A gift-goods company supplies museum shops and department-store chains. It needs a wind-up toy car that throws sparks as it runs. The buyers are adults who collect clockwork toys, and the pack will say "14 and over". They want to see the works turning, and they want the car to waddle and wander instead of driving straight off the table. It runs on smooth floors and table tops indoors, is handled with bare fingers, and must not rust in a shop window.

The chains reopen the price every year, so the first design has to leave no costly work in it. The car ships upright and ready to wind, in a gift box that already exists.

The maker is a small clockwork and pressed-metal shop. Its presses take sheet up to 1 mm thick. Assembly is by hand, with small bench presses.

| Target or limit | Value |
|---|---|
| Yearly volume | 50,000 |
| Price ex works | €2.40 at most |
| Size over everything, winding handle in any position | 90 long, 70 wide, 95 mm high at most |
| Mass | 65 g at most |
| Full wind | 5 turns at most, from run down |
| Effort at the winding handle | 100 N mm at most |
| Run on a level, smooth floor | 3 m rolled and 12 s at least |
| Sparks | visible in a dim room for most of the run |
| Life | 200 full winds, sparks included |

**Design reasoning**

**One spring, three jobs**

The car must roll, spark and steer on five turns of a handle. Three metres in five turns is 600 mm of road per turn, so the wheels need a step up. Sparks need far more speed. The price rules out a second motor, so one spring drives everything.

I choose an open spiral spring on an upright arbor, with the key on top. A barrel would keep the coils tidy, but it adds a drawn cup and a lid and hides the works. The strip is 6 x 0.25 mm stainless 301, with about 650 mm of it working. Its rate is 2π x 193,000 x 0.0078 / 650, or 14.6 N mm a turn. I expect the car to stall with 1.1 turns left in the spring. A full wind adds 4.2, so the peak is 5.3 x 14.6 = 77 N mm. Strip of 0.3 mm at the same bend would give 1.73 times that, 133 N mm, which is over the limit. The stored work is (77 + 16)/2 x 4.2 x 2π, about 1.2 J.

The coil closes on a 14 mm ABS core, and that ends the winding. Winding it tight adds 0.053 per mm of curvature, so the stress is 193,000 x 0.125 x 0.053 = 1280 MPa. That is high, so each spring is stress-relieved after coiling and then preset by winding it tight.

**Where the box puts the works**

The frame is two stainless plates of 0.5 mm, 11.5 mm apart and 21.5 mm wide. A cast zinc frame with 1.2 mm walls would weigh about 29 g against 14 g and take the car from 62 to 77 g, over the limit. Stainless needs only tumbling, no plating.

The spark pan is 45.4 mm across. Set ahead of the frame, it would make the car about 104 mm long. So it sits over the front of the frame, and the gears run beneath it. A level pan there would come within 1.5 mm of the key's stem. Leaning the rotor 12° forward opens that to 5 mm and turns the sparks toward whoever stands in front. From an open pan, burning flint could then reach the eyes of someone bending down to watch. So a clear polycarbonate hood stands on the pan's rim and closes it above and all round. With walls of about 0.8 mm it weighs 2.8 g. Its roof clears the flints by 1 mm when the arms are lifted, and passes 5 mm under the turning key. Its skirt stands outside the pan's rim and leaves 4 mm to the key's stem. It is glued on, so that nobody runs the car without it. Sparks can still drop through the opening in the middle of the pan, onto the plates below. A trial at full wind must show that none gets past them, and that the hood stands the heat. If one does, the opening needs a shield.

**Sparks from under one newton-millimetre**

The train steps 58:7, 27:9 and 24:7, which is 85 rotor turns to one of the key. Two steps would each need wheels of about 65 teeth, 33 mm across at module 0.5, and the second would run into the arbor, 18 mm from its axis. Torque falls from 77 to 9.3, 3.1 and 0.9 N mm if each shaft in turn takes everything. The main gear carries the most, 77/14.5 = 5.3 N at its teeth, so it is 0.7 mm thick. The other two wheels are 0.5 and 0.4 mm.

A lighter-style wheel of 6 mm radius would average under 1 m/s over a 15 s run. I put two lighter flints on arms about 16 mm from the axis instead. In a 15 s run they average 4.2 x 85 x 2π x 16 / 15, about 2.4 m/s, on a bought ring of P150 silicon carbide paper. Each arm rocks in a stamped carrier, so its flint follows the ring as it wears. Their drag also limits the speed.

The rotor turns in a tongue of each plate, bent square to its axis. The upright third wheel meets the leaning pinion at 12°. At 0.4 mm thick the mismatch across it is 0.4 x tan 12° = 0.085 mm, inside the 0.12 mm of backlash.

**Winding without a ratchet**

The train must let go during winding. A ratchet wheel, pawl and spring on the arbor would do it, but the price says no. I let the second shaft float. Its foot stays in the bottom plate, and its top pivot has 3.2 mm of travel in a slot. Winding pushes it out of mesh and running draws it back. At the main gear it moves about 1.9 mm, of which 1.9 x cos 55° = 1.1 mm is away from the gear, against 0.98 mm of tooth overlap. A small wire spring round the third shaft returns it with about 0.8 N mm over 9 mm, or 0.09 N, in any attitude.

**Wheels that waddle, a foot that steers**

An 8-tooth pinion under the floor drives a 16-tooth crown gear on the axle. That gives 12.4 wheel turns to one of the key, and 4.2 x 12.4 x π x 21.4 = 3.5 m of road. A stamped crown costs less than cut bevels. A collar and two staked lugs hold the axle to 0.1 mm endwise, and so hold the crown's depth.

For the waddle I crank the axle 12° outside each ear, in opposite ways. Off-centre hubs would do it too, but they need a second drilling set-up. Each side has twin discs 8.7 mm apart, so one tyre or the other carries the load. The car rolls by roughly 4.8 mm over 46 mm, about 6° each way.

A steered wheel with a cam would need several more pieces. Instead the arbor runs on below the floor and carries a rudder, whose edge is the car's third support. It turns slowly with the key and drags the tail round.

**Made on presses, closed by hand**

At 50,000 a year, progressive dies pay for the plates, carrier, arms and crown gear. The spur wheels are blanked from zinc-coated strip. Pinions and hubs are turned brass: free-cutting C360 where nothing is riveted, C260 where metal is rolled or peened over. Arbor, third shaft and axle are headed from wire. The core, the hood and the TPE tyres are moulded. Pivots run oiled in punched holes, without bushes. A raised collar gives the arbor's upper hole 1.3 mm of length.

There is no screw. The bottom plate lies in a nest, and a comb holds the shafts in line. Arbor, gear, core and spring go in as one, then the rotor, third and second shafts. The top plate drops over the pointed pivots, and four tabs fold over it. The drive pinion is pressed on from below, the clutch spring slipped on, and the pan staked down. The axle passes through the ears and the crown. The wheels are pressed on while it is straight, and then it is cranked. The abrasive, spark head, hood, key and rudder come last. The hood's glue is light-cured, since superglue would fog it. There is no wiring. Service is a drop of oil, since the frame is not made to be opened.

**Against the brief**

- Volume: 50,000 suits the dies, heading and moulds chosen.
- Price: not costed, which must come before release, and the hood adds a moulded piece and a glued joint. The open spring, floating shaft, punched bearings, stamped gears and screwless frame serve it.
- Size: met, about 79 x 61 x 85 mm with the hood, against 90 x 70 x 95. The turning key stays inside tail and wheels, 24.5 mm from the arbor.
- Mass: estimated at 62 g from the volumes of the pieces, 59 g and the hood's 2.8 g. That leaves 3 g. To be weighed.
- Sheet limit: met. Key and rudder are 1.0 mm, the rest thinner.
- Full wind: 4.2 turns if the car stalls with 1.1 left. It would pass 5 only if the car ran on into the last 0.3 of a turn. To be tested.
- Effort: 77 N mm from the spring, with 23 in hand for rubbing coils and the clutch. To be tested.
- Distance: 3.5 m by gearing, if the car really runs down to 1.1 turns. To be tested.
- Time: 15 s is assumed, not shown. Flint drag must be worked out: for 12 s it has to hold the flints to 3.0 m/s on average. To be tested.
- Sparks, waddle and wandering: to be tested, the sparks through the hood and over all 200 winds, as flint dust may cloud it.
- Works in view: met, the sides are open, 11.5 mm high.
- Rust: the stainless should hold. The cut edges of the zinc-coated gears are bare, so to be tested. Arbor, third shaft and axle are plain steel under nickel; if cranking cracks it, the axle's wire must be stainless.
- Fingers and table tops: open. The main gear's teeth stand out 4.2 mm a side and the rudder drags a 1 mm edge, all drawn square. They must be rounded.
- Age: "14 and over" alone may not exempt the car from toy rules. The buyer has yet to settle this.
- Life: to be tested. The spring is highly stressed, and only the closed coil stops overwinding. Each arm comes to rest on the carrier after about 1.5 mm of flint wear, and the flints are crimped in, so sparks may end first. That allows 0.0075 mm a wind; if they wear faster, the carrier must sit lower. The strip's temper and hooks are still to be worked out.

Two more trade-offs remain. Nothing locks the wheels during winding, so the user must hold them. And the pinions' few teeth leave a contact ratio of only about 1.05 with all play taken up, so hole positions matter, and their tolerance must be worked out.

design.py (build123d, millimetres) builds the pieces and their assembly, and ends with product, the parts list, where each made piece names the folder of its shop programs. Part 1 of 2:

FILE: design.py
"""A wind-up car whose one spring drives the wheels, a spark rotor and the key with its rudder."""
import math

from build123d import *


# Frame. Its origin is on the arbor, on top of the bottom plate; the disc end is -y.
SHEET, BEND_R = 0.5, 0.5
HALF_W, GAP = 10.75, 11.5
FRONT_Y, REAR_Y = -32.7, 16.8  # outer faces of the end walls
WALL_HALF, WALL_NOTCH = 10.5, 1.8
FLANGE_H, FLANGE_END, FLANGE_R = 3.5, 17.4, 1.2
AXLE_Y, AXLE_Z = -23.4, -6.9
EAR_TIP_Z, EAR_R, EAR_BACK_Y = -12, 2.3, -14.5
TAB_X, TAB_W, TAB_L, TAB_R = 5.5, 3, 2.8, 0.2
PLAY, SLIP = 0.1, 0.02  # of a pivot in its punched hole; a side, of a hole that is staked tight
HOOK_SLOT = (1.7, 3.25)  # takes the spring's outer hook
GUARD_AT, GUARD_TURN, GUARD_W, GUARD_H = (3.8, -14.6), 33, 3.8, 4.3
RELIEF, K_FACTOR = 0.7, 0.38
WINDOW_AT, WINDOW = (-5.5, -23), (4, 6)
NOSE_Z, NOSE_Y = 6.6, -39.7
TAIL_Z, TAIL_Y, TAIL_HALF, TAIL_R, TAIL_HOLE = 8, 22.7, 8.2, 3.4, 3.2
SEAT_Y, SEAT_W, SEAT_X = 16, 7, 15.5  # the two lips under the pan, measured from the rotor
PAN_LUGS, PAN_LUG_W, PAN_HEAD_W, PAN_HEAD_H = (-1, 7), 2.4, 0.9, 0.15  # on each flange, staked through the pan
COLLAR_H, COLLAR_R = 0.8, 0.4
SLIT, FOOT_ROOT, FOOT_HALF, HEAD_ROOT, HEAD_HALF = 0.8, -24.2, 1.8, -31.6, 2.6  # a tongue of each plate is bent square to the rotor

# Gear train
MODULE, PRESSURE, BACKLASH, SHIFT, ADDENDUM = 0.5, 25, 0.06, 0.25, 1.1
MAIN_Z, LEAVES, SECOND_Z, PINION_Z, THIRD_Z, DRIVE_Z, CROWN_Z = 58, 7, 27, 9, 24, 8, 16
MAIN_T, MAIN_LEVEL = 0.7, 6.9
SECOND_T, SECOND_LEVEL, THIRD_T, THIRD_LEVEL = 0.5, 9.2, 0.4, 7.2
PIVOT_D, FOOT_D, PIVOT_OUT, END_PLAY, CHAMFER, POINT = 1.4, 1.2, 0.6, 0.15, 0.15, 0.4
SECOND_SEAT, PINION_SEAT, PINION_L, TIGHT = 3.6, 4.4, 3, 0.04
PEEN_H, PEEN_GROW, PIN_BORE, PIN_TIGHT, KNURL_L = 0.3, 0.25, 1.45, 0.02, 3
SHAFT_D, SHAFT_COLLAR, SHAFT_COLLAR_H = 2, 3, 0.8
SECOND_NECK, LEAF_FOOT, SECOND_TOP = 2.2, 0.8, 14.5
FLOAT, FOOT_FLOAT = 3.2, 0.2  # the second shaft's slots: winding tips it about its foot, out of mesh
WIRE_D, CLUTCH_R, CLUTCH_COILS, CLUTCH_PITCH, CLUTCH_LEG, CLUTCH_PRELOAD = 0.25, 0.95, 6, 0.3, 11.5, 50
SHAFT_FOOT, SHAFT_TOP = -4.55, 14.2
CROWN_D, CROWN_T, CROWN_H, CROWN_R = 8.6, 0.4, 2.5, 0.5
CROWN_ROOT, CROWN_WAIST, CROWN_HIP = 1, 1.2, 0.8  # a tooth's width at the floor, above its bend and under its point; the gaps run on as slits round the corner
CROWN_FLANK, CROWN_TIP_R, CROWN_REACH = 30, 0.2, 1.78  # the tips stand CROWN_REACH from the pinion's axis: 0.13 of backlash, 0.09 at the end of the axle's float
CROWN_HUB_D, CROWN_HUB_L, CROWN_NOSE, CROWN_NOSE_L, CROWN_BORE = 4.4, 3.4, 3.2, 0.6, 2.05

# Arbor, key and rudder
ARBOR_D, ARBOR_BODY, SQUARE, SQUARE_R = 3, 5.4, 2.4, 0.5
GEAR_SEAT, GEAR_FLAT, STAKE_H, STAKE_GROW, STAKE_STOCK = 4.8, 1.9, 0.3, 0.25, 0.48
ARBOR_STOP = 3.7  # the shoulder under the top plate
KEY_CRIMP, DENT_W, DENT, DENT_R = (19.5, 26.5), 1.4, 0.25, 1.5  # two faces of the stem are dented into notches of the arbor
RUDDER_CRIMP = (-7.7, -5.2)
KEY_T, SEAM, KEY_TURN = 1, 0.1, -8
KEY_FOOT, KEY_NECK, KEY_BLEND, NECK_W = 13.2, 29, 4.5, 6
BOW_Z, BOW_Y, BOW_D, BOW_HOLE = 47, 11.5, 26, 16.4
RUDDER_TOP, RUDDER_NECK, RUDDER_BLEND = -0.7, -10, 3
RUDDER_Z, RUDDER_Y, RUDDER_SAG, RUDDER_H, RUDDER_HOLE = -16, 7.4, 1.2, 9.8, 3.6

# Mainspring
STRIP_W, STRIP_T, STRIP_Z, HOOK_R = 6, 0.25, 0.5, 1.15
TURNS, LEFT_TO_RUN = 4.2, 90  # a full wind; degrees left to run as drawn
FULL_BEND = 0.053  # 1/mm from free to wound tight, the same all along the strip: 1280 MPa
CORE_D, CORE_Z, CORE_WALL, CORE_TIGHT, DRAFT = 14, 0.35, 1.2, 0.05, 0.6  # the coil closes on the core at a full wind
CORE_POCKETS, CORE_POCKET = (140, 292), 108  # degrees
CORE_SLOT, CORE_TAIL = 0.6, 2  # the J-shaped slot holds the spring's inner hook and its tail against pull, push and lift
CORE_FLAT = 6.7  # from the axis, opposite the slot: the coil bridges the gate's scar there
# Free, it is an even spiral; rear wall and guard push it to one side. These are the radii of its turns there, from the inside out.
FIRST_ARC, COIL_ARCS = 15, (80, 130, 120, 30)  # degrees on the core, then of each turn's left, front, right and rear
COILS = [(7.9, 7.3, 9.9, 10), (10.1, 10.3, 10.6, 10.7), (10.8, 11, 11.3, 11.4), (11.5, 11.7, 12, 17),
         (11.5, 13.6, 12.7, 27), (10.5, 16.6, 13.1, 37), (9.7, 19.3, 13.6, 40), (9.9, 20.4)]

# Spark rotor and pan; heights run along the rotor from its foot
ROTOR_Y, ROTOR_TILT, ROTOR_TURN = -26.7, 12, -4
ROTOR_NECK, ROTOR_TEETH, ROTOR_TOP, ROTOR_BARREL, ROTOR_EASE = 2, (0.6, 8.4), 14.6, 3.3, 0.02
HUB_D, HUB_JOURNAL, HUB_SPIGOT = 3, 2.4, 2.2
PAN_Z, PAN_T, PAN_D, PAN_HOLE, PAN_COLLAR, PAN_R, RIM_R = 14.8, 0.35, 45.4, 16.8, 1, 0.45, 0.45
PAN_LEDGE, WELL_SLOPE, RIM_RISE, RIM_FALL, RIM_SKIRT = 0.1, 70, 60, 90, 0.2
GRIT_T, GRIT_D, GRIT_HOLE = 0.5, 41.4, 18.6
HOOD_T, HOOD_H, HOOD_FOOT, HOOD_GLUE = 0.8, 9.8, 0.2, 0.005  # heights from the pan's underside; the foot stays above the seat's lips
HOOD_WALL, HOOD_TOP, HOOD_R = 21.4, 20.2, 1.2  # inside: radius at the rim and under the roof, and the corner between
THIN, THIN_R = 0.4, 0.4
CARRIER_Z, CARRIER_H, CARRIER_L, CARRIER_W = 17.4, 4.8, 14.4, 8.4
LUG_H, LUG_L, LUG_TURN = 2, 2.2, 55
ARM_ROOT, ARM_W, ARM_FLINT, ARM_RISE, ARM_LIFT = 2.8, 5.2, 13.4, 7, 11
HOOK_IN, HOOK_BACK, HOOK_THROAT, HOOK_DEPTH, HOOK_SWING = 1.4, 3.2, 1.6, 3.2, 3.45
HORN_X, HORN_W, HORN_TOP = -0.3, 0.9, 0.5  # the toe's end is turned up to just under the carrier's floor
FLINT_D, FLINT_L, FLINT_BORE, FLINT_COLLAR, DIMPLE_D, DIMPLE = 2.2, 5, 2.15, 0.6, 3.6, 0.12

# Axle and wheels. The axle is cranked outside both ears, so that the car waddles.
AXLE_D, KINK, KINK_X, KINK_R, AXLE_TURN = 2, 12, 11.8, 4, 210
AXLE_END, TWIN_IN, TWIN, LEAD_IN = 15.4, 7.3, 8.7, 0.3  # the first two are lengths from the kink
AXLE_BODY, AXLE_COLLAR, AXLE_COLLAR_L, AXLE_FLOAT = 2.4, 3.2, 0.5, 0.1  # the right ear lies between the collar and two staked lugs
AXLE_LUG = (0.6, 0.7)
WHEEL_BORE, WHEEL_PILOT, HOLLOW_D, HOLLOW_L = 1.6, 1.55, 2.4, 2
TYRE_D, TYRE_BORE, TYRE_W, TYRE_R, TYRE_STRETCH = 21.4, 16.6, 2.2, 0.6, 0.4
DISC_D, DISC_T, DISC_HOLES, DISC_HOLE, DISC_CIRCLE = 19, 0.5, 6, 3, 11.6
DISC_TURNS = (25, 10, 25, 50)  # the discs are riveted on at any angle
SPOOL_D, SPIGOT_D, RIVET_D, RIVET_H = 6, 3.2, 4.2, 0.4


def polar(length, angle):
    return Vector(length, 0).rotate(Axis.Z, angle)


def bearing(a, b):
    return math.degrees(math.atan2(b.Y - a.Y, b.X - a.X))


def centres(z1, z2):
    return MODULE * (z1 + z2) / 2


UP = (Align.CENTER, Align.CENTER, Align.MIN)
OUTER_R = BEND_R + SHEET
FLAT_HALF = HALF_W - OUTER_R
ROTOR = Pos(0, ROTOR_Y) * Rot(ROTOR_TILT, 0, 0)


def rotor_at(z):
    """Where the leaning rotor crosses a level of the frame."""
    return Vector(0, ROTOR_Y - z * math.tan(math.radians(ROTOR_TILT)))


# The third shaft stands over the axle, in mesh with the rotor; the second lies between it and the arbor.
MESH = rotor_at(THIRD_LEVEL + THIRD_T / 2)
THIRD = Vector(math.sqrt((centres(THIRD_Z, LEAVES) + ROTOR_EASE) ** 2 - (AXLE_Y - MESH.Y) ** 2), AXLE_Y)
FIRST_STEP, SECOND_STEP = centres(MAIN_Z, LEAVES), centres(SECOND_Z, PINION_Z)
SPREAD = math.acos((FIRST_STEP ** 2 + THIRD.length ** 2 - SECOND_STEP ** 2) / (2 * FIRST_STEP * THIRD.length))
SECOND = polar(FIRST_STEP, bearing(Vector(), THIRD) - math.degrees(SPREAD))
SLOT_TURN = bearing(SECOND, THIRD) - 90
CROWN_X = THIRD.X - CROWN_REACH - CROWN_H
ARBOR_TURN = KEY_TURN + 45
ROTOR_HOLE, FOOT_HOLE = HUB_JOURNAL + 1.5 * PLAY, FOOT_D + PLAY
EAR_HOLES = {-1: AXLE_D + PLAY, 1: AXLE_BODY + PLAY}
LEAF_D, PINION_D, DRIVE_D = (MODULE * (teeth + 2 * ADDENDUM) for teeth in (LEAVES, PINION_Z, DRIVE_Z))
KNURLED_PIN = PIN_BORE + PIN_TIGHT


def band(start, heading, moves, thickness):
    """The section of a bent strip. A move is a straight length, or (degrees to the left, radius of the middle)."""
    at, left, right = Vector(start), [], []
    for move in moves:
        if isinstance(move, tuple):
            angle, radius = move
            side = math.copysign(1, angle)
            centre = at + polar(radius, heading + 90 * side)
            for edges, off in ((left, -side), (right, side)):
                spots = [centre + polar(radius + off * thickness / 2, heading - 90 * side + angle * f) for f in (0, 0.5, 1)]
                edges.append(Edge.make_three_point_arc(*spots))
            heading += angle
            at = centre + polar(radius, heading - 90 * side)
        else:
            for edges, off in ((left, 90), (right, -90)):
                spot = at + polar(thickness / 2, heading + off)
                edges.append(Edge.make_line(spot, spot + polar(move, heading)))
            at += polar(move, heading)
    caps = [Edge.make_line(left[0] @ 0, right[0] @ 0), Edge.make_line(left[-1] @ 1, right[-1] @ 1)]
    return upright(Face(Wire(left + right + caps)))


def upright(face):
    return face if face.normal_at().Z > 0 else -face


def rounded(corners):
    """A polygon of (x, y) or (x, y, radius) corners."""
    face = upright(Face(Wire.make_polygon([c[:2] for c in corners])))
    for corner in (c for c in corners if len(c) == 3):
        face = face.fillet_2d(corner[2], [face.vertices().sort_by_distance((*corner[:2], 0))[0]])
    return upright(face)


def gear(teeth, shift, tip_d=None):
    """An involute outline with its first tooth on +x, undercut as a hob leaves it."""
    alpha, pitch = math.radians(PRESSURE), MODULE * teeth / 2
    base, root = pitch * math.cos(alpha), pitch - (1.25 - shift) * MODULE
    tip = tip_d / 2 if tip_d else pitch + (ADDENDUM + shift) * MODULE

    def half(r):
        roll, along = math.acos(min(base / r, 1)), math.sqrt(max(r * r - root * root, 0))
        flank = (MODULE * (math.pi / 4 + shift * math.tan(alpha)) - BACKLASH / 2) / pitch + math.tan(alpha) - alpha - math.tan(roll) + roll
        hob = (MODULE * (math.pi / 4 - 1.25 * math.tan(alpha)) + BACKLASH / 2) / pitch + abs(math.atan(along / root) - along / pitch)
        return math.degrees(min(flank, math.pi / teeth - hob))

    radii, edges = [root + (tip - root) * k / 5 for k in range(6)], []
    for middle in (360 * k / teeth for k in range(teeth)):
        up, down = ([polar(r, middle + side * half(r)) for r in radii] for side in (-1, 1))
        edges += [Edge.make_spline(up), Edge.make_three_point_arc(up[-1], polar(tip, middle), down[-1]), Edge.make_spline(down[::-1]),
                  Edge.make_three_point_arc(down[0], polar(root, middle + 180 / teeth), polar(root, middle + 360 / teeth - half(root)))]
    return upright(Face(Wire(edges)))


def spun(corners):
    """The half section of a turned piece, from (radius, z) corners."""
    with BuildSketch(Plane.XZ) as section:
        add(rounded(corners))
    return section.sketch


def lower_flange():
    """The side flange with its pointed ear, as (y, z)."""
    front, back = FRONT_Y + OUTER_R, REAR_Y - OUTER_R
    return rounded([(front, -OUTER_R), (AXLE_Y, EAR_TIP_Z, EAR_R), (EAR_BACK_Y, -FLANGE_H, 1),
                    (FLANGE_END, -FLANGE_H, FLANGE_R), (FLANGE_END, -OUTER_R, 0.5), (back, -OUTER_R)])


def end_wall(slotted):
    """An end wall above its bend, as (x, z), without the tabs."""
    side = [(FLAT_HALF, BEND_R), (FLAT_HALF, WALL_NOTCH, 0.25), (WALL_HALF, WALL_NOTCH, 0.25), (WALL_HALF, GAP, 0.25)]
    slot = [(HOOK_SLOT[1], GAP), (HOOK_SLOT[1], BEND_R), (HOOK_SLOT[0], BEND_R), (HOOK_SLOT[0], GAP)]
    wall = rounded(side + [(-c[0], *c[1:]) for c in side[::-1]])
    return wall - rounded(slot) if slotted else wall


GUARD = Pos(*GUARD_AT) * Rot(0, 0, GUARD_TURN)  # on the root of the guard's bend, x into its window
GUARD_WINDOW = (BEND_R + K_FACTOR * SHEET) * math.pi / 2 + GUARD_H - BEND_R


def tongue_start(root, level, heading):
    """Where the middle of a tongue leaves its bend, as (y, z) of the rotor."""
    middle = BEND_R + SHEET / 2
    return (Vector(root - ROTOR_Y, level) + polar(middle, heading + 90) + polar(middle, heading - 90 + ROTOR_TILT)).rotate(Axis.Z, -ROTOR_TILT)


# The rotor's two bearings: root, level and heading of the tongue, its half width, corner radius and hole
FOOT_TONGUE = (FOOT_ROOT, -SHEET / 2, 180, FOOT_HALF, 0.5, FOOT_HOLE)
HEAD_TONGUE = (HEAD_ROOT, GAP + SHEET / 2, 0, HEAD_HALF, 0.95 * HEAD_HALF, ROTOR_HOLE)
FOOT_LEVEL, HEAD_LEVEL = (tongue_start(*tongue[:3]).Y for tongue in (FOOT_TONGUE, HEAD_TONGUE))
TONGUE_ZONE = (BEND_R + K_FACTOR * SHEET) * math.radians(ROTOR_TILT)


def blade(start, end, half, corner, heel=()):
    return rounded([(-half, start, *heel), (half, start, *heel), (half, end, corner), (-half, end, corner)])


def tongue_flat(root, level, heading, half, corner, hole):
    """A tongue's window, and the tongue in it before it is bent."""
    way = polar(1, heading).X
    eye = root + way * TONGUE_ZONE - tongue_start(root, level, heading).X
    return (blade(root, eye + way * (half + SLIT), half + SLIT, corner + SLIT, [SHEET / 2]),
            blade(root, eye + way * half, half, corner) - Pos(0, eye) * Circle(hole / 2))


def tongue(root, level, heading, half, corner, hole):
    start = tongue_start(root, level, heading)
    with BuildPart() as part:
        with BuildSketch(Plane.YZ):
            add(band((root, level), heading, [(ROTOR_TILT, BEND_R + SHEET / 2)], SHEET))
        extrude(amount=half, both=True)
        with BuildSketch(Plane(ROTOR * Pos(0, 0, start.Y))):
            add(blade(start.X, polar(half, heading).X, half, corner))
            Circle(hole / 2, mode=Mode.SUBTRACT)
        extrude(amount=SHEET / 2, both=True)
    return part.part


def bottom_holes():
    with BuildSketch() as holes:
        Circle((ARBOR_D + PLAY) / 2)
        with Locations(SECOND + polar(FOOT_FLOAT / 2, SLOT_TURN)):
            SlotCenterToCenter(FOOT_FLOAT, PIVOT_D + PLAY, rotation=SLOT_TURN)
        with Locations(THIRD):
            Circle((SHAFT_D + PLAY) / 2)
        add(tongue_flat(*FOOT_TONGUE)[0])
        with Locations(WINDOW_AT):
            RectangleRounded(*WINDOW, 0.4)
        with Locations(*[GUARD * Pos(0.5, side * (GUARD_W + RELIEF) / 2) for side in (-1, 1)]):
            SlotCenterToCenter(1.2, RELIEF)
    return holes.sketch


def make_bottom_plate(tabs_folded=True):
    """Floor of the motor with both end walls, the axle ears, and a guard that keeps the coils off the second pinion."""
    middle = BEND_R + SHEET / 2
    front, back = FRONT_Y + OUTER_R, REAR_Y - OUTER_R
    with BuildPart() as plate:
        with BuildSketch(Plane.XZ.offset(-front)):
            add(band((-HALF_W + SHEET / 2, -OUTER_R), 90, [(-90, middle), 2 * FLAT_HALF, (-90, middle)], SHEET))
        extrude(amount=front - back)
        for side, hole in EAR_HOLES.items():
            with BuildSketch(Plane.YZ.offset(side * (HALF_W - SHEET / 2))):
                add(lower_flange())
                with Locations((AXLE_Y, AXLE_Z)):
                    Circle(hole / 2, mode=Mode.SUBTRACT)
            extrude(amount=SHEET / 2, both=True)
        for y, way in ((front, -1), (back, 1)):
            with BuildSketch(Plane.YZ):
                add(band((y, -SHEET / 2), 90 - 90 * way, [(90 * way, middle)], SHEET))
            extrude(amount=FLAT_HALF, both=True)
            with BuildSketch(Plane.XZ.offset(-y - way * middle)):
                add(end_wall(slotted=way > 0))
            extrude(amount=SHEET / 2, both=True)
        with Locations((sum(HOOK_SLOT) / 2, back, 0)):
            Box(HOOK_SLOT[1] - HOOK_SLOT[0], 2 * OUTER_R, 2 * OUTER_R, align=(Align.CENTER, Align.MIN, Align.CENTER), mode=Mode.SUBTRACT)
        for x in (-TAB_X, TAB_X):
            for y, way in ((FRONT_Y + SHEET / 2, -1), (REAR_Y - SHEET / 2, 1)):
                add(Pos(x, y, GAP) * Rot(0, 0, 90 * way) * tab(tabs_folded))
        with BuildSketch():
            add(bottom_holes())
            with Locations(GUARD * Pos(GUARD_WINDOW / 2, 0)):
                Rectangle(GUARD_WINDOW, GUARD_W)
        extrude(amount=-SHEET, mode=Mode.SUBTRACT)
        with BuildSketch(Plane(GUARD * Rot(90, 0, 0))):
            add(band((0, -SHEET / 2), 0, [(90, middle), GUARD_H - BEND_R], SHEET))
        extrude(amount=GUARD_W / 2, both=True)
        add(tongue(*FOOT_TONGUE))
    return plate.part


TAB_RISE, TAB_BEND = SHEET - TAB_R, TAB_R + SHEET / 2
TAB_FLAT = TAB_RISE + TAB_BEND * math.pi / 2 + TAB_L


def tab(folded):
    """A round-ended tab on top of a wall; it folds toward -x over the top plate."""
    with BuildPart() as part:
        with BuildSketch(Plane.XZ):
            add(band((0, 0), 90, [TAB_RISE, (90, TAB_BEND), TAB_L] if folded else [TAB_FLAT], SHEET))
        extrude(amount=TAB_W / 2, both=True)
        end = part.faces().sort_by(Axis.X)[0] if folded else part.faces().sort_by(Axis.Z)[-1]
        fillet(end.edges().sort_by(SortBy.LENGTH)[:2], 0.45 * TAB_W)
    return part.part


def on_seat(along, below=0):
    """A place on the slope that carries the pan, as (y, z) of the frame."""
    spot = (ROTOR * Pos(0, along, PAN_Z - below)).position
    return spot.Y, spot.Z


def upper_flange(lug_h):
    """The side flange that rises to the pan's seat, with its two lugs, as (y, z)."""
    foot, top = GAP + OUTER_R, GAP + FLANGE_H
    lip_front, lip_back = SEAT_Y - SEAT_W / 2, SEAT_Y + SEAT_W / 2
    front = (FRONT_Y - on_seat(0)[0]) / math.cos(math.radians(ROTOR_TILT))
    lugs = [on_seat(at + end * PAN_LUG_W / 2, -rise) for at in PAN_LUGS[::-1] for end, rise in ((1, 0), (1, lug_h), (-1, lug_h), (-1, 0))]
    return rounded([(FRONT_Y, foot), (REAR_Y, foot), (FLANGE_END, foot, 0.5), (FLANGE_END, top, FLANGE_R), (on_seat(lip_back, OUTER_R + 1)[0] + 0.5, top, 0.8),
                    on_seat(lip_back, OUTER_R), on_seat(lip_front, OUTER_R), (*on_seat(lip_front, OUTER_R + 0.4), 0.25),
                    (*on_seat(lip_front - RELIEF, OUTER_R + 0.4), 0.25), (*on_seat(lip_front - RELIEF), 0.25), *lugs, (*on_seat(front), 0.4)])


LUG_PLACES = [(side * (HALF_W - SHEET / 2), at) for side in (-1, 1) for at in PAN_LUGS]  # as (x, y) of the rotor
LUG_STOCK = PAN_T + PAN_HEAD_H * PAN_HEAD_W / SHEET


def lug_heads():
    with BuildSketch() as heads:
        with Locations(*LUG_PLACES):
            Rectangle(PAN_HEAD_W, PAN_LUG_W)
    return heads.sketch


def top_holes():
    with BuildSketch() as holes:
        with Locations(SECOND + polar(FLOAT / 2, SLOT_TURN)):
            SlotCenterToCenter(FLOAT, PIVOT_D + PLAY, rotation=SLOT_TURN)
        with Locations(THIRD):
            Circle((PIVOT_D + PLAY) / 2)
        add(tongue_flat(*HEAD_TONGUE)[0])
    return holes.sketch


NOTCH_W, NOTCH_L = TAB_W + 2 * PLAY, SHEET + PLAY  # where a tab comes up
TAIL_ROOT = REAR_Y + 2 * BEND_R + SHEET


def nose():
    """The plain tab under the pan, as (x, y)."""
    root = FRONT_Y - 2 * BEND_R - SHEET
    return rounded([(-HALF_W, root, 0.25), (-HALF_W, NOSE_Y, 0.5), (HALF_W, NOSE_Y, 0.5), (HALF_W, root, 0.25)])


def tail():
    """The holed tail, as (x, y)."""
    reach = Vector(TAIL_HALF, TAIL_ROOT + 0.4 - TAIL_Y)
    touch = polar(TAIL_R, bearing(Vector(), reach) + math.degrees(math.acos(TAIL_R / reach.length)))
    side = [(TAIL_HALF, TAIL_ROOT), (TAIL_HALF, TAIL_ROOT + 0.4), (touch.X, TAIL_Y + touch.Y)]
    with BuildSketch() as plan:
        add(rounded(side + [(-x, y) for x, y in side[::-1]]))
        with Locations((0, TAIL_Y)):
            Circle(TAIL_R)
            Circle(TAIL_HOLE / 2, mode=Mode.SUBTRACT)
    return plan.sketch


def lip():
    """A round-ended lip of the seat beyond its bend, as (x, y) of the rotor."""
    root = HALF_W + BEND_R
    return rounded([(root, SEAT_Y - SEAT_W / 2), (SEAT_X, SEAT_Y - SEAT_W / 2, 3), (SEAT_X, SEAT_Y + SEAT_W / 2, 3), (root, SEAT_Y + SEAT_W / 2)])


def make_top_plate(staked=True):
    """Lid of the motor with the pan's sloping seat, the plain nose and the holed tail."""
    middle, level = BEND_R + SHEET / 2, GAP + SHEET / 2
    with BuildPart() as plate:
        with BuildSketch(Plane.XZ.offset(-FRONT_Y)):
            add(band((-HALF_W + SHEET / 2, GAP + OUTER_R), -90, [(90, middle), 2 * FLAT_HALF, (90, middle)], SHEET))
        extrude(amount=FRONT_Y - REAR_Y)
        with BuildSketch(Plane.YZ.offset(HALF_W - SHEET), Plane.YZ.offset(-HALF_W)):
            add(upper_flange(PAN_T if staked else LUG_STOCK))
        extrude(amount=SHEET)
        if staked:
            with BuildSketch(Plane(ROTOR * Pos(0, 0, PAN_Z + PAN_T))):
                add(lug_heads())
            extrude(amount=PAN_HEAD_H)
        with BuildSketch(Plane(ROTOR * Pos(0, SEAT_Y, PAN_Z) * Rot(90, 0, 0))):
            add(band((HALF_W - SHEET / 2, -OUTER_R), 90, [(-90, middle)], SHEET))
            mirror(about=Plane.YZ)
        extrude(amount=SEAT_W / 2, both=True)
        with BuildSketch(Plane(ROTOR * Pos(0, 0, PAN_Z))):
            add(lip())
            mirror(about=Plane.YZ)
        extrude(amount=-SHEET)
        with BuildSketch(Plane.YZ):
            add(band((FRONT_Y, level), 180, [(90, middle), GAP - NOSE_Z - 2 * middle, (-90, middle)], SHEET))
        extrude(amount=FLAT_HALF, both=True)
        with BuildSketch(Plane.XY.offset(NOSE_Z)):
            add(nose())
        extrude(amount=SHEET)
        with BuildSketch(Plane.YZ):
            add(band((REAR_Y, level), 0, [(-90, middle), GAP - TAIL_Z - 2 * middle, (90, middle)], SHEET))
        extrude(amount=TAIL_HALF, both=True)
        with BuildSketch(Plane.XY.offset(TAIL_Z)):
            add(tail())
        extrude(amount=SHEET)
        with BuildSketch(Plane.XY.offset(GAP - BEND_R)):
            add(top_holes())
            for y, way in ((FRONT_Y, -1), (REAR_Y, 1)):
                with Locations((-TAB_X, y + way * (2 - NOTCH_L) / 2), (TAB_X, y + way * (2 - NOTCH_L) / 2)):
                    Rectangle(NOTCH_W, 2 + NOTCH_L)
        extrude(amount=OUTER_R, mode=Mode.SUBTRACT)
        add(tongue(*HEAD_TONGUE))
        bore, root, rim = (ARBOR_D + PLAY) / 2, GAP + SHEET, GAP + SHEET + COLLAR_H
        wall = bore + SHEET / 2
        revolve(spun([(0, GAP), (wall + SHEET, GAP), (wall + SHEET, root), (wall, root, COLLAR_R), (wall, rim, CHAMFER), (0, rim)]), Axis.Z)
        Cylinder(bore, rim, align=UP, mode=Mode.SUBTRACT)
    return plate.part


ARBOR_FOOT, ARBOR_TOP = RUDDER_NECK + 0.3, KEY_NECK - 0.5
DENT_RUN = math.sqrt(DENT * (2 * DENT_R - DENT))


def dents(face, span, width):
    """A flat hollow with round ends in each of two faces that lie so far out along x."""
    with BuildPart() as pair:
        with BuildSketch(Plane.XZ):
            with Locations((face - DENT + DENT_R, sum(span) / 2)):
                SlotCenterToCenter(max(span) - min(span) - 2 * DENT_RUN, 2 * DENT_R, rotation=90)
            split(bisect_by=Plane.YZ.offset(face + DENT), keep=Keep.BOTTOM)
        extrude(amount=width / 2, both=True)
        mirror(about=Plane.YZ)
    return pair.part


def gear_seat(grow=0):
    """The round with one flat that drives the main gear."""
    with BuildSketch() as face:
        Circle(GEAR_SEAT / 2 + grow)
        split(bisect_by=Plane.XZ.offset(-GEAR_FLAT - grow))
    return face.sketch


def make_arbor(staked=True):
    """Square and notched at both ends for key and rudder, knurled inside the spring core, and flatted under the main gear."""
    with BuildPart() as arbor:
        with BuildSketch(Plane.XY.offset(ARBOR_FOOT)):
            RectangleRounded(SQUARE, SQUARE, SQUARE_R)
        extrude(amount=ARBOR_TOP - ARBOR_FOOT)
        chamfer(arbor.edges().group_by(Axis.Z)[0] + arbor.edges().group_by(Axis.Z)[-1], CHAMFER)
        for span in (KEY_CRIMP, RUDDER_CRIMP):
            add(dents(SQUARE / 2, span, ARBOR_D), mode=Mode.SUBTRACT)
        with Locations((0, 0, RUDDER_TOP)):
            Cylinder(ARBOR_D / 2, KEY_FOOT - RUDDER_TOP, align=UP)
        with Locations((0, 0, END_PLAY)):
            Cylinder(ARBOR_STOP / 2, GAP - 2 * END_PLAY, align=UP)
            Cylinder(ARBOR_BODY / 2, MAIN_LEVEL - END_PLAY, align=UP)
        with BuildSketch(Plane.XY.offset(MAIN_LEVEL)):
            add(gear_seat())
        extrude(amount=MAIN_T + (0 if staked else STAKE_STOCK))
        if staked:
            with BuildSketch(Plane.XY.offset(MAIN_LEVEL + MAIN_T)):
                add(gear_seat(STAKE_GROW))
            extrude(amount=STAKE_H)
    return arbor.part


def bow():
    """The key's two rings and its neck, as (y, z)."""
    with BuildSketch() as face:
        with Locations((-BOW_Y, BOW_Z), (BOW_Y, BOW_Z)):
            Circle(BOW_D / 2)
        top = KEY_NECK + KEY_BLEND
        add(rounded([(-NECK_W / 2 + 0.6, KEY_NECK), (NECK_W / 2 - 0.6, KEY_NECK), (NECK_W / 2, top), (NECK_W / 2, BOW_Z), (-NECK_W / 2, BOW_Z), (-NECK_W / 2, top)]))
        fillet([v for v in face.vertices() if abs(v.X) < NECK_W and top + 0.5 < v.Y < BOW_Z], 1.2)
        fillet([v for v in face.vertices() if abs(v.X) < 1 and v.Y > BOW_Z], 0.8)
        with Locations((-BOW_Y, BOW_Z), (BOW_Y, BOW_Z)):
            Circle(BOW_HOLE / 2, mode=Mode.SUBTRACT)
    return face.sketch


def paddle():
    """The rudder's kidney-shaped blade and its neck, as (y, z) with the blade upward."""
    with BuildSketch() as face:
        SlotArc(Edge.make_three_point_arc((-RUDDER_Y, -RUDDER_Z), (0, RUDDER_SAG - RUDDER_Z), (RUDDER_Y, -RUDDER_Z)), RUDDER_H)
        top = RUDDER_BLEND - RUDDER_NECK
        add(rounded([(-NECK_W / 2 + 0.6, -RUDDER_NECK), (NECK_W / 2 - 0.6, -RUDDER_NECK), (NECK_W / 2, top), (-NECK_W / 2, top)]))
        fillet([v for v in face.vertices() if abs(v.X) < NECK_W / 2 + 0.1 and v.Y > 0.5 - RUDDER_NECK], 0.6)
        with Locations((-RUDDER_Y - 1, -RUDDER_Z)):
            Circle(RUDDER_HOLE / 2, mode=Mode.SUBTRACT)
    return face.sketch


STEM_HALF = (SQUARE / 2 - SQUARE_R) * math.sqrt(2) + SQUARE_R + KEY_T  # over the stem's corners


def stemmed(outline, foot, neck, blend, crimp, crimp_turn):
    """A flat blade whose stem is closed round the arbor's square: a ridge runs out on the back, the seam opens to a V in front."""
    with BuildPart() as part:
        with BuildSketch(Plane.YZ):
            add(outline)
        extrude(amount=KEY_T / 2, both=True)
        for wall, mode in ((KEY_T, Mode.ADD), (0, Mode.SUBTRACT)):
            with BuildSketch(Plane.XY.offset(neck), mode=Mode.PRIVATE) as section:
                RectangleRounded(SQUARE + 2 * wall, SQUARE + 2 * wall, SQUARE_R + wall, rotation=45)
            face = section.sketch.face()
            add(Solid.extrude(face, (0, 0, foot - neck)), mode=mode)
            ridge = Solid.extrude(face, (STEM_HALF - KEY_T / 2, 0, blend))
            add(ridge & front_slope(neck, blend) if wall else ridge, mode=mode)
        with Locations(Rot(0, 0, crimp_turn)):
            add(dents(SQUARE / 2, crimp, DENT_W))
            add(dents(SQUARE / 2 + KEY_T, crimp, DENT_W + DENT), mode=Mode.SUBTRACT)
        with Locations((SQUARE, 0, foot)):
            Box(SQUARE, SEAM, neck + blend - foot, align=UP, mode=Mode.SUBTRACT)
    return part.part


def front_slope(neck, blend):
    """All that lies behind the slope on which the stem's wings end."""
    corners = [(-5, neck), (STEM_HALF + 0.2, neck), (0, neck + blend), (-5, neck + blend)]
    return Solid.extrude(Plane.XZ.offset(5) * rounded(corners), (0, 10, 0))


def make_key():
    return stemmed(bow(), KEY_FOOT, KEY_NECK, KEY_BLEND, KEY_CRIMP, 45)


def make_rudder():
    return stemmed(paddle(), -RUDDER_TOP, -RUDDER_NECK, RUDDER_BLEND, [-z for z in RUDDER_CRIMP], -45)


CORE_H = MAIN_LEVEL - CORE_Z
FIRST_COIL = CORE_D / 2 + STRIP_T
SPRING_START = Vector(-CORE_TAIL, FIRST_COIL - 2 * HOOK_R)
HOOK_X, HOOK_Y, HOOK_TAIL = HOOK_SLOT[1] + 0.35, REAR_Y + STRIP_T, 1.5
SPRING_CORNER = Vector(WALL_HALF - 0.45, HOOK_Y - HOOK_R)  # the middle of the bend round the rear wall's edge


def spring_moves():
    """From the hook in the core's slot outward, round the rear wall's edge and back through its slot."""
    arcs = [(FIRST_ARC, FIRST_COIL), *[arc for turn in COILS for arc in zip(COIL_ARCS, turn)]]
    at, heading = Vector(0, FIRST_COIL), 180
    for angle, radius in arcs:
        at += polar(radius, heading + 90) + polar(radius, heading - 90 + angle)
        heading += angle
    off, inward = at - SPRING_CORNER, polar(1, heading + 90)
    last = (HOOK_R ** 2 - off.length ** 2) / (2 * (off.dot(inward) + HOOK_R))  # the arc that runs into that bend
    arrives = bearing(at + inward * last, SPRING_CORNER) + 90
    return [CORE_TAIL, (180, HOOK_R), *arcs, ((arrives - heading) % 360, last),
            (180 - arrives, HOOK_R), SPRING_CORNER.X - HOOK_X, (180, HOOK_R), HOOK_TAIL]


def make_mainspring():
    with BuildPart() as spring:
        with BuildSketch():
            add(band(SPRING_START, 0, spring_moves(), STRIP_T))
        extrude(amount=STRIP_W)
    return spring.part


def core_drum():
    """The drum with the gate's flat and the slot, which runs in from the rim and back under a round-nosed tongue."""
    left, right, mouth = HOOK_R - CORE_SLOT / 2, HOOK_R + CORE_SLOT / 2, CORE_D / 2 - 0.5
    floor, roof, end = SPRING_START.Y - CORE_SLOT / 2, SPRING_START.Y + CORE_SLOT / 2, SPRING_START.X - CORE_SLOT / 2
    with BuildPart() as drum:
        with BuildSketch():
            Circle(CORE_D / 2)
            split(bisect_by=Plane.XZ.offset(CORE_FLAT), keep=Keep.BOTTOM)
        extrude(amount=CORE_H, taper=DRAFT)
        with BuildSketch():
            add(rounded([(end, floor, 0.2), (right, floor, right), (right, mouth + 2), (left - 2, mouth + 2), (left, mouth, left),
                         (left, roof, left), (end, roof, 0.2)]))
        extrude(amount=CORE_H, taper=-DRAFT, mode=Mode.SUBTRACT)
    return drum.part


def make_spring_core():
    """A ribbed drum, open below; the slot for the spring's hook lies in its one wide rib."""
    with BuildPart() as core:
        add(core_drum())
        with BuildSketch():
            for start in CORE_POCKETS:
                SlotArc(Edge.make_circle((CORE_D + ARBOR_BODY) / 4, start_angle=start, end_angle=start + CORE_POCKET), (CORE_D - ARBOR_BODY) / 2 - 2 * CORE_WALL)
        extrude(amount=CORE_H - CORE_WALL, taper=2 * DRAFT, mode=Mode.SUBTRACT)
        fillet(core.edges().filter_by_position(Axis.Z, CORE_H - CORE_WALL - 0.01, CORE_H - CORE_WALL + 0.01), CORE_WALL / 4)
        Cylinder((ARBOR_BODY - CORE_TIGHT) / 2, CORE_H, align=UP, mode=Mode.SUBTRACT)
        chamfer(core.edges().group_by(Axis.Z)[-1].filter_by(GeomType.CIRCLE).sort_by_distance((0, 0, CORE_H))[0], LEAD_IN)
    return core.part


# The clutch spring lies on the top plate, round the third shaft and captive under the pan: one leg stands the second shaft up, the other bears on the flange.
CLUTCH_TURN = bearing(SECOND, THIRD) + math.degrees(math.asin((CLUTCH_R + (PIVOT_D + WIRE_D) / 2) / SECOND_STEP))
CLUTCH_FOOT = (HALF_W - SHEET - (THIRD + polar(CLUTCH_R + WIRE_D / 2, CLUTCH_TURN + 90)).X) / polar(1, CLUTCH_TURN).X
CLUTCH_Z, CLUTCH_RISE = GAP + SHEET + 0.6 * WIRE_D, CLUTCH_COILS * CLUTCH_PITCH


def make_clutch_spring():
    with BuildPart() as spring:
        with Locations((0, 0, CLUTCH_RISE / 2)):
            Cylinder(CLUTCH_R + WIRE_D / 2 + 0.01, CLUTCH_RISE + WIRE_D + 0.02)
            Cylinder(CLUTCH_R - WIRE_D / 2 - 0.01, CLUTCH_RISE + WIRE_D + 0.02, mode=Mode.SUBTRACT)
        for z, length in ((0, -CLUTCH_LEG), (CLUTCH_RISE, CLUTCH_FOOT)):
            with BuildSketch(Plane.YZ):
                with Locations((CLUTCH_R, z)):
                    Circle(WIRE_D / 2)
            extrude(amount=length)
    return spring.part


def make_main_gear():
    with BuildPart() as wheel:
        with BuildSketch():
            add(gear(MAIN_Z, -SHIFT))
            add(gear_seat(SLIP), mode=Mode.SUBTRACT)
        extrude(amount=MAIN_T)
    return wheel.part


def flat_wheel(teeth, seat, thickness):
    with BuildPart() as wheel:
        with BuildSketch():
            add(gear(teeth, -SHIFT))
            Circle(seat / 2, mode=Mode.SUBTRACT)
        extrude(amount=thickness)
    return wheel.part


def make_second_wheel():
    return flat_wheel(SECOND_Z, SECOND_SEAT, SECOND_T)


def make_third_wheel():
    return flat_wheel(THIRD_Z, PINION_SEAT, THIRD_T)


def toothed(profile, teeth, tip_d):
    """A turned blank with teeth cut along its whole length."""
    low, high = min(z for _, z in profile), max(z for _, z in profile)
    with BuildPart() as pinion:
        revolve(spun(profile), Axis.Z)
        with BuildSketch(Plane.XY.offset(low)):
            add(gear(teeth, SHIFT, tip_d + 0.02))
        extrude(amount=high - low, mode=Mode.INTERSECT)
    return pinion.part


def pivot_end(d, z, way, lead=CHAMFER):
    """The chamfered end of a pivot, from the axis outward."""
    return [(0, z), (d / 2 - lead, z), (d / 2, z + way * lead)]


def stub_seat(seat, z, face, peened):
    """A wheel is driven onto leaves that are turned down to stubs, which bite like splines and are then peened over its face."""
    r, way = (seat + TIGHT) / 2, math.copysign(1, face - z)
    if peened:
        return [(r, z), (r, face), (r + PEEN_GROW, face), (r + PEEN_GROW, face + way * PEEN_H), (r - CHAMFER, face + way * PEEN_H), (r - CHAMFER, face + way * 2 * PEEN_H)]
    return [(r, z), (r, face + way * (2 * PEEN_H - CHAMFER)), (r - CHAMFER, face + way * 2 * PEEN_H)]


def second_profile(peened):
    """Its plain shoulders measure 11.4 across their corners, less than the gap: it cannot wedge as it tips, and no leaf reaches a plate."""
    seat, neck, top = stub_seat(SECOND_SEAT, SECOND_LEVEL, SECOND_LEVEL + SECOND_T, peened), SECOND_NECK / 2, GAP - END_PLAY
    return [*pivot_end(PIVOT_D, -SHEET - PIVOT_OUT - POINT, 1, POINT), (PIVOT_D / 2, END_PLAY), (neck, END_PLAY), (neck, LEAF_FOOT), (LEAF_D / 2, LEAF_FOOT),
            (LEAF_D / 2, SECOND_LEVEL), *seat, (neck, seat[-1][1]), (neck, top), (PIVOT_D / 2, top), *pivot_end(PIVOT_D, SECOND_TOP, -1, POINT)[::-1]]


def third_profile(peened):
    seat, top = stub_seat(PINION_SEAT, THIRD_T, 0, peened)[::-1], GAP - THIRD_LEVEL - END_PLAY
    return [(PIN_BORE / 2, seat[0][1]), *seat, (PINION_D / 2, THIRD_T), (PINION_D / 2, top), (PIN_BORE / 2, top)]


DRIVE_PROFILE = [(PIN_BORE / 2, 0), (DRIVE_D / 2 - CHAMFER, 0), (DRIVE_D / 2, CHAMFER), (DRIVE_D / 2, PINION_L), (PIN_BORE / 2, PINION_L)]
ROTOR_HEEL, ROTOR_SHOULDER, HUB_SEAT = FOOT_LEVEL + (SHEET + PLAY) / 2, HEAD_LEVEL - SHEET / 2 - END_PLAY, HEAD_LEVEL + SHEET / 2 + END_PLAY
ROTOR_PROFILE = [*pivot_end(FOOT_D, FOOT_LEVEL - SHEET / 2 - PIVOT_OUT, 1, 2 * CHAMFER), (FOOT_D / 2, ROTOR_HEEL), (ROTOR_NECK / 2, ROTOR_HEEL), (ROTOR_NECK / 2, ROTOR_TEETH[0]),
                 (LEAF_D / 2, ROTOR_TEETH[0]), (LEAF_D / 2, ROTOR_TEETH[1]), (ROTOR_BARREL / 2, ROTOR_TEETH[1]), (ROTOR_BARREL / 2, ROTOR_SHOULDER), (KNURLED_PIN / 2, ROTOR_SHOULDER),
                 *pivot_end(KNURLED_PIN, ROTOR_TOP, -1, 2 * CHAMFER)[::-1]]


def make_second_pinion(peened=True):
    return toothed(second_profile(peened), LEAVES, LEAF_D)


def make_third_pinion(peened=True):
    return toothed(third_profile(peened), PINION_Z, PINION_D)


def make_drive_pinion():
    """Under the bottom plate, in mesh with the crown gear."""
    return toothed(DRIVE_PROFILE, DRIVE_Z, DRIVE_D)


def make_rotor_pinion():
    return toothed(ROTOR_PROFILE, LEAVES, LEAF_D)


# Both pinions are pressed over a knurl up to a shoulder.
DRIVE_STOP, PINION_STOP = SHAFT_FOOT + PINION_L, THIRD_LEVEL - 2 * PEEN_H
SHAFT_PROFILE = [*pivot_end(KNURLED_PIN, SHAFT_FOOT, 1, 2 * CHAMFER), (KNURLED_PIN / 2, DRIVE_STOP), (SHAFT_D / 2 - CHAMFER / 2, DRIVE_STOP), (SHAFT_D / 2, DRIVE_STOP + CHAMFER),
                 (SHAFT_D / 2, PLAY / 2), (SHAFT_COLLAR / 2, PLAY / 2, 0.3), (SHAFT_COLLAR / 2, PLAY / 2 + SHAFT_COLLAR_H, 0.3), (SHAFT_D / 2, PLAY / 2 + SHAFT_COLLAR_H),
                 (SHAFT_D / 2, PINION_STOP), (KNURLED_PIN / 2, PINION_STOP), (KNURLED_PIN / 2, PINION_STOP + KNURL_L), (PIVOT_D / 2, PINION_STOP + KNURL_L + CHAMFER),
                 *pivot_end(PIVOT_D, SHAFT_TOP, -1, POINT)[::-1]]


def make_third_shaft():
    with BuildPart() as shaft:
        revolve(spun(SHAFT_PROFILE), Axis.Z)
    return shaft.part


def rivet(bore, spigot, head, z, way, closed):
    """The end of a hollow spigot above z, from its outside to its bore: rolled over, or as turned with the same metal."""
    if closed:
        return [(spigot / 2, z), (head / 2, z), (head / 2, z + way * RIVET_H, 0.25), (bore / 2, z + way * RIVET_H)]
    length = 0.95 * RIVET_H * (head ** 2 - bore ** 2) / (spigot ** 2 - bore ** 2)
    return [(spigot / 2, z + way * length), (bore / 2, z + way * length)]


def rotor_hub_profile(closed):
    return [(PIN_BORE / 2, ROTOR_SHOULDER), (HUB_JOURNAL / 2 - CHAMFER, ROTOR_SHOULDER), (HUB_JOURNAL / 2, ROTOR_SHOULDER + CHAMFER), (HUB_JOURNAL / 2, HUB_SEAT),
            (HUB_D / 2, HUB_SEAT), (HUB_D / 2, CARRIER_Z), (HUB_SPIGOT / 2, CARRIER_Z), *rivet(PIN_BORE, HUB_SPIGOT, HUB_D, CARRIER_Z + THIN, 1, closed)]


def crown_hub_profile(closed):
    nose = -CROWN_HUB_L - CROWN_NOSE_L
    return [(CROWN_BORE / 2, nose), (CROWN_NOSE / 2, nose), (CROWN_NOSE / 2, -CROWN_HUB_L), (CROWN_HUB_D / 2 - CHAMFER, -CROWN_HUB_L), (CROWN_HUB_D / 2, CHAMFER - CROWN_HUB_L),
            (CROWN_HUB_D / 2, 0), (SPIGOT_D / 2, 0), *rivet(CROWN_BORE, SPIGOT_D, RIVET_D, CROWN_T, 1, closed)]


def wheel_hub_profile(closed):
    """From the bore at the inner end to the hollow at the outer end."""
    shoulder = (TWIN - DISC_T) / 2
    inner, outer = ([(SPOOL_D / 2, way * shoulder), (SPIGOT_D / 2, way * shoulder), *rivet(bore, SPIGOT_D, RIVET_D, way * (shoulder + DISC_T), way, closed)]
                    for way, bore in ((-1, WHEEL_BORE), (1, HOLLOW_D)))
    return inner[::-1] + outer


HOLLOW_Z = (TWIN + DISC_T) / 2 + RIVET_H - HOLLOW_L
DRILL_CONE = 0.3  # of a drill's diameter


def make_rotor_hub(closed=True):
    with BuildPart() as hub:
        revolve(spun(rotor_hub_profile(closed)), Axis.Z)
    return hub.part


def make_crown_hub(closed=True):
    with BuildPart() as hub:
        revolve(spun(crown_hub_profile(closed)), Axis.Z)
    return hub.part


def make_wheel_hub(closed=True):
    with BuildPart() as hub:
        revolve(spun([*wheel_hub_profile(closed), (HOLLOW_D / 2, HOLLOW_Z), (WHEEL_BORE / 2, HOLLOW_Z - DRILL_CONE * (HOLLOW_D - WHEEL_BORE))]), Axis.Z)
    return hub.part


CROWN_FLOOR = CROWN_D / 2 - CROWN_T - CROWN_R  # where the teeth turn up


def crown_tooth():
    """A pointed tooth above its bend, as (y, z)."""
    flank, half, foot = math.radians(CROWN_FLANK), CROWN_HIP / 2, CROWN_T + CROWN_R
    apex = CROWN_H + CROWN_TIP_R * (1 / math.sin(flank) - 1)
    hip = apex - half / math.tan(flank)
    return rounded([(-CROWN_WAIST / 2, foot), (CROWN_WAIST / 2, foot), (half, hip, 1), (0, apex, CROWN_TIP_R), (-half, hip, 1)])

def crown_heel(length):
    """A tooth's bend in plan, where it widens from the floor."""
    side = [(CROWN_FLOOR, CROWN_ROOT / 2), (CROWN_FLOOR + CROWN_R + CROWN_T / 2, CROWN_WAIST / 2), (CROWN_FLOOR + length, CROWN_WAIST / 2)]
    return rounded(side + [(x, -y) for x, y in side[::-1]])


def crown_floor():
    with BuildSketch() as floor:
        RegularPolygon(CROWN_FLOOR, CROWN_Z, major_radius=False, rotation=180 / CROWN_Z)
        Circle(SPIGOT_D / 2 + SLIP, mode=Mode.SUBTRACT)
    return floor.sketch


def make_crown_gear():
    """A star whose points are turned up all round."""
    with BuildPart() as tooth:
        with BuildSketch(Plane.XZ):
            add(band((CROWN_FLOOR, CROWN_T / 2), 0, [(90, CROWN_R + CROWN_T / 2)], CROWN_T))
        extrude(amount=CROWN_WAIST / 2, both=True)
        extrude(crown_heel(CROWN_D / 2), CROWN_H, mode=Mode.INTERSECT)
        with BuildSketch(Plane.YZ.offset(CROWN_D / 2)):
            add(crown_tooth())
        extrude(amount=-CROWN_T)
    with BuildPart() as crown:
        extrude(crown_floor(), CROWN_T)
        with PolarLocations(0, CROWN_Z):
            add(tooth.part)
    return crown.part


# The axle as (radius, x). It steps up toward its collar, so that each hub slips over all that lies before its own knurl, and ends on a shoulder.
CROWN_STOP, WHEEL_STOP, COLLAR_X = CROWN_X + CROWN_T + RIVET_H, TWIN_IN - DISC_T / 2 - RIVET_H, HALF_W + AXLE_FLOAT / 2
CROWN_SEAT, WHEEL_SEAT = CROWN_BORE + PIN_TIGHT, WHEEL_BORE + PIN_TIGHT
AXLE_MIDDLE = [(AXLE_D / 2, CROWN_STOP - KNURL_L - CHAMFER), (CROWN_SEAT / 2, CROWN_STOP - KNURL_L), (CROWN_SEAT / 2, CROWN_STOP), (AXLE_BODY / 2, CROWN_STOP), (AXLE_BODY / 2, COLLAR_X),
               (AXLE_COLLAR / 2, COLLAR_X), (AXLE_COLLAR / 2, COLLAR_X + AXLE_COLLAR_L), (AXLE_D / 2, COLLAR_X + AXLE_COLLAR_L)]
CRANK = [(AXLE_D / 2, WHEEL_STOP), (WHEEL_SEAT / 2, WHEEL_STOP), (WHEEL_SEAT / 2, WHEEL_STOP + KNURL_L), (WHEEL_PILOT / 2, WHEEL_STOP + KNURL_L + CHAMFER),
         *pivot_end(WHEEL_PILOT, AXLE_END, -1, LEAD_IN)[::-1]]
AXLE_PROFILE = [(r, -KINK_X - x) for r, x in CRANK[::-1]] + AXLE_MIDDLE + [(r, KINK_X + x) for r, x in CRANK]


def along_x(profile):
    with BuildPart() as rod:
        with BuildSketch():
            add(rounded([(x, r) for r, x in profile]))
        revolve(axis=Axis.X)
    return rod.part


def make_axle(fitted=True):
    """Along x; once it lies in the ears, it is staked and cranked in the x-y plane."""
    if not fitted:
        return along_x(AXLE_PROFILE)
    run = KINK_R * math.tan(math.radians(KINK / 2))
    straight = KINK_X - run
    with BuildPart() as crank:
        with BuildSketch(Plane.YZ.offset(straight)):
            Circle(AXLE_D / 2)
        revolve(axis=Axis((straight, KINK_R, 0), (0, 0, 1)), revolution_arc=KINK)
        add(Pos(KINK_X, 0) * Rot(0, 0, KINK) * along_x([(0, run), (AXLE_D / 2, run), *CRANK]))
    with BuildPart() as axle:
        add(along_x([(0, -straight), (AXLE_D / 2, -straight), *AXLE_MIDDLE, (AXLE_D / 2, straight), (0, straight)]))
        with PolarLocations(0, 2):
            add(crank.part)
        with Locations((COLLAR_X - AXLE_FLOAT - SHEET, 0)):
            Box(*AXLE_LUG, AXLE_COLLAR, align=(Align.MAX, Align.CENTER, Align.CENTER))
    return axle.part


def make_wheel_disc():
    with BuildPart() as disc:
        with BuildSketch():
            Circle(DISC_D / 2)
            Circle(SPIGOT_D / 2 + SLIP, mode=Mode.SUBTRACT)
            with PolarLocations(DISC_CIRCLE / 2, DISC_HOLES):
                Circle(DISC_HOLE / 2, mode=Mode.SUBTRACT)
        extrude(amount=DISC_T / 2, both=True)
    return disc.part


def make_tyre():
    """A grooved ring that is stretched over the disc's rim."""
    half = [((DISC_D - TYRE_STRETCH) / 2, DISC_T / 2), (TYRE_BORE / 2, DISC_T / 2), (TYRE_BORE / 2 + 0.1, TYRE_W / 2, 0.3), (TYRE_D / 2 - 0.05, TYRE_W / 2, TYRE_R)]
    with BuildPart() as tyre:
        revolve(spun(half + [(TYRE_D / 2, 0)] + [(c[0], -c[1], *c[2:]) for c in half[::-1]]), Axis.Z)
    return tyre.part


PAN_BEND, PAN_BEAD = PAN_R + PAN_T / 2, RIM_R + PAN_T / 2
PAN_START = (PAN_HOLE / 2, PAN_T / 2 - PAN_COLLAR)


def pan_moves():
    """From the edge of the opening up the well's slope, over the flat, to the edge of the rolled rim."""
    well, rise, fall = (math.radians(angle) for angle in (WELL_SLOPE, RIM_RISE, RIM_FALL))
    slope = (PAN_COLLAR - 2 * PAN_BEND * (1 - math.cos(well))) / math.sin(well)
    inner = PAN_LEDGE + 2 * PAN_BEND * math.sin(well) + slope * math.cos(well)
    outer = (PAN_BEND + PAN_BEAD) * math.sin(rise) + (PAN_BEAD + PAN_T / 2) * math.sin(fall) + RIM_SKIRT * math.cos(fall)
    return [PAN_LEDGE, (WELL_SLOPE, PAN_BEND), slope, (-WELL_SLOPE, PAN_BEND), (PAN_D - PAN_HOLE) / 2 - inner - outer,
            (RIM_RISE, PAN_BEND), (-RIM_RISE - RIM_FALL, PAN_BEAD), RIM_SKIRT]


def pan_slots():
    with BuildSketch() as slots:
        with Locations(*LUG_PLACES):
            Rectangle(SHEET + PLAY, PAN_LUG_W + PLAY)
    return slots.sketch


def make_pan():
    with BuildPart() as pan:
        with BuildSketch(Plane.XZ):
            add(band(PAN_START, 0, pan_moves(), PAN_T))
        revolve(axis=Axis.Z)
        extrude(pan_slots(), PAN_T, mode=Mode.SUBTRACT)
    return pan.part


def make_abrasive_ring():
    """As it lies on the pan: the heads of the four lugs sink into its adhesive, inside the flints' track."""
    with BuildPart() as ring:
        Cylinder(GRIT_D / 2, GRIT_T, align=UP)
        Cylinder(GRIT_HOLE / 2, GRIT_T, align=UP, mode=Mode.SUBTRACT)
        extrude(lug_heads(), PAN_HEAD_H, mode=Mode.SUBTRACT)
    return ring.part


def make_hood():
    """A clear lid that stands on the crown of the pan's rim; its skirt reaches down outside, with glue between."""
    seat = PAN_T + (PAN_BEND + PAN_BEAD) * (1 - math.cos(math.radians(RIM_RISE))) + HOOD_GLUE
    skirt = PAN_D / 2 + PLAY
    with BuildPart() as hood:
        revolve(spun([(0, HOOD_H), (HOOD_TOP, HOOD_H, HOOD_R), (HOOD_WALL, seat), (skirt, seat), (skirt, HOOD_FOOT), (skirt + HOOD_T, HOOD_FOOT),
                      (skirt + HOOD_T, seat + HOOD_T, 0.4), (HOOD_WALL + HOOD_T, seat + HOOD_T, 0.3),
                      (HOOD_TOP + HOOD_T, HOOD_H + HOOD_T, HOOD_R + HOOD_T), (0, HOOD_H + HOOD_T)]), Axis.Z)
    return hood.part


ARM_SLOT = (ARM_ROOT + 0.35, ARM_ROOT + HOOK_SWING + 0.05)
ARM_SLOT_Y = ARM_W / 2 + THIN_R - 0.25
LUG_BEND = THIN_R + THIN / 2
LUG_FLAT = LUG_BEND * math.radians(LUG_TURN) + LUG_L


def make_carrier(lugs_closed=True):
    """A channel with four slots for the arms' hooks; its corner lugs are closed over the arms."""
    wall, outer = (CARRIER_W - THIN) / 2, THIN_R + THIN
    with BuildPart() as lug:
        with BuildSketch(Plane.XY.offset(CARRIER_H)):
            add(band((CARRIER_L / 2, wall), 0, [(-LUG_TURN, LUG_BEND), LUG_L] if lugs_closed else [LUG_FLAT], THIN))
        extrude(amount=-LUG_H)
        end = lug.faces().sort_by(Axis.X if not lugs_closed else Axis((0, 0, 0), polar(1, -LUG_TURN)))[-1]
        fillet(end.edges().sort_by(SortBy.LENGTH)[:2], 0.45 * LUG_H)
        mirror(about=Plane.YZ)
        mirror(about=Plane.XZ)
    with BuildPart() as carrier:
        with BuildSketch(Plane.YZ):
            add(band((-wall, CARRIER_H), -90, [CARRIER_H - outer, (90, LUG_BEND), CARRIER_W - 2 * outer, (90, LUG_BEND), CARRIER_H - outer], THIN))
        extrude(amount=CARRIER_L / 2, both=True)
        add(lug.part)
        with BuildSketch():
            Circle(HUB_SPIGOT / 2 + SLIP)
            with GridLocations(sum(ARM_SLOT), 2 * ARM_SLOT_Y + 2, 2, 2):
                Rectangle(ARM_SLOT[1] - ARM_SLOT[0], 2)
        extrude(amount=outer, mode=Mode.SUBTRACT)
    return carrier.part


def hook():
    """A J-shaped ear below its bend, as (x, z). Its straight back takes the arm's pull in the slot and draws the root down; its horn keeps the root from lifting."""
    left, right, horn = HORN_X - HORN_W / 2, HORN_X + HORN_W / 2, 0.48 * HORN_W
    with BuildSketch() as face:
        add(rounded([(HOOK_IN, -THIN_R), (HOOK_IN, -HOOK_THROAT, 0.5), (right, -HOOK_THROAT, 0.5), (right, -HORN_TOP, horn), (left, -HORN_TOP, horn),
                     (left, -HOOK_DEPTH, 1.5), (HOOK_BACK, -HOOK_DEPTH), (HOOK_BACK, -THIN_R)]))
        Circle(HOOK_SWING, mode=Mode.INTERSECT)
    return face.sketch


def make_flint_arm():
    """It rocks on its root, at x = 0; the flint is crimped in a collar drawn downward, which leaves a dimple round it."""
    side = ARM_W / 2 + THIN_R
    with BuildPart() as arm:
        with BuildSketch():
            with Locations((ARM_FLINT / 2, 0)):
                RectangleRounded(ARM_FLINT, ARM_W, 0.3)
            with Locations((ARM_FLINT, 0)):
                Circle(ARM_W / 2)
            with Locations((ARM_FLINT - 1, 0)):
                Rectangle(2, ARM_W)
        extrude(amount=THIN)
        with BuildSketch(Plane.YZ.offset(HOOK_IN)):
            add(band((ARM_W / 2, THIN / 2), 0, [(-90, LUG_BEND)], THIN))
            mirror(about=Plane.YZ)
        extrude(amount=HOOK_BACK - HOOK_IN)
        with BuildSketch(Plane.XZ.offset(side), Plane.XZ.offset(-side - THIN)):
            add(hook())
        extrude(amount=THIN)
        with Locations((ARM_FLINT, 0, -FLINT_COLLAR)):
            Cylinder((FLINT_BORE + THIN) / 2, FLINT_COLLAR, align=UP)
            Cylinder(FLINT_BORE / 2, FLINT_COLLAR + THIN, align=UP, mode=Mode.SUBTRACT)
        with Locations((ARM_FLINT, 0, THIN - DIMPLE)):
            Cone(FLINT_BORE / 2, DIMPLE_D / 2, DIMPLE, align=UP, mode=Mode.SUBTRACT)
    return arm.part


def make_flint():
    with BuildPart() as flint:
        Cylinder(FLINT_D / 2, FLINT_L, align=UP)
        chamfer(flint.edges().sort_by(Axis.Z)[-1], CHAMFER)
    return flint.part


def meshing(turn, teeth, toward, other_teeth):
    """The turn at which a second gear, in the direction `toward`, meets the first tooth to gap."""
    return toward + 180 + (180 + (toward - turn) * teeth) / other_teeth


def stance(cranks):
    """Sets the frame down on its three supports: the lower tyre of each side, and the rudder's edge."""
    rim, edge = TYRE_D / 2 - TYRE_R, (RUDDER_Y ** 2 + RUDDER_SAG ** 2) / (2 * RUDDER_SAG)
    keel, up = Plane(Rot(0, 0, KEY_TURN) * Pos(0, 0, RUDDER_Z - RUDDER_SAG + edge) * Rot(0, 90, 0)), Vector(0, 0.2, 1).normalized()

    def lowest(plane, radius, round_off, half):
        lean = up.dot(plane.z_dir)
        return plane.origin - (up - plane.z_dir * lean).normalized() * radius - up * round_off - plane.z_dir * math.copysign(half, lean)

    for _ in range(30):
        a, b = (min((lowest(Plane(crank * Pos(0, 0, z)), rim - 0.03, TYRE_R, TYRE_W / 2 - TYRE_R) for z in (TWIN_IN, TWIN_IN + TWIN)), key=up.dot) for crank in cranks)
        c = lowest(keel, edge + RUDDER_H / 2, 0, KEY_T / 2)
        up = (up + (c - a).cross(b - a).normalized()).normalized()
    ahead = Vector(0, 1, 0) - up * up.Y
    return Plane(Vector(0, AXLE_Y, AXLE_Z) - up * (Vector(0, AXLE_Y, AXLE_Z) - a).dot(up), ahead.cross(up), up).location.inverse()


if __name__ == "__main__":
    axle_in_frame = Pos(0, AXLE_Y, AXLE_Z) * Rot(AXLE_TURN, 0, 0)
    cranks = [axle_in_frame * Rot(0, 0, side) * Pos(KINK_X, 0) * Rot(0, 0, KINK) * Rot(0, 90, 0) for side in (0, 180)]
    frame = stance(cranks)
    cranks = [frame * crank for crank in cranks]
    wheels = [crank * Pos(0, 0, z) for crank in cranks for z in (TWIN_IN, TWIN_IN + TWIN)]
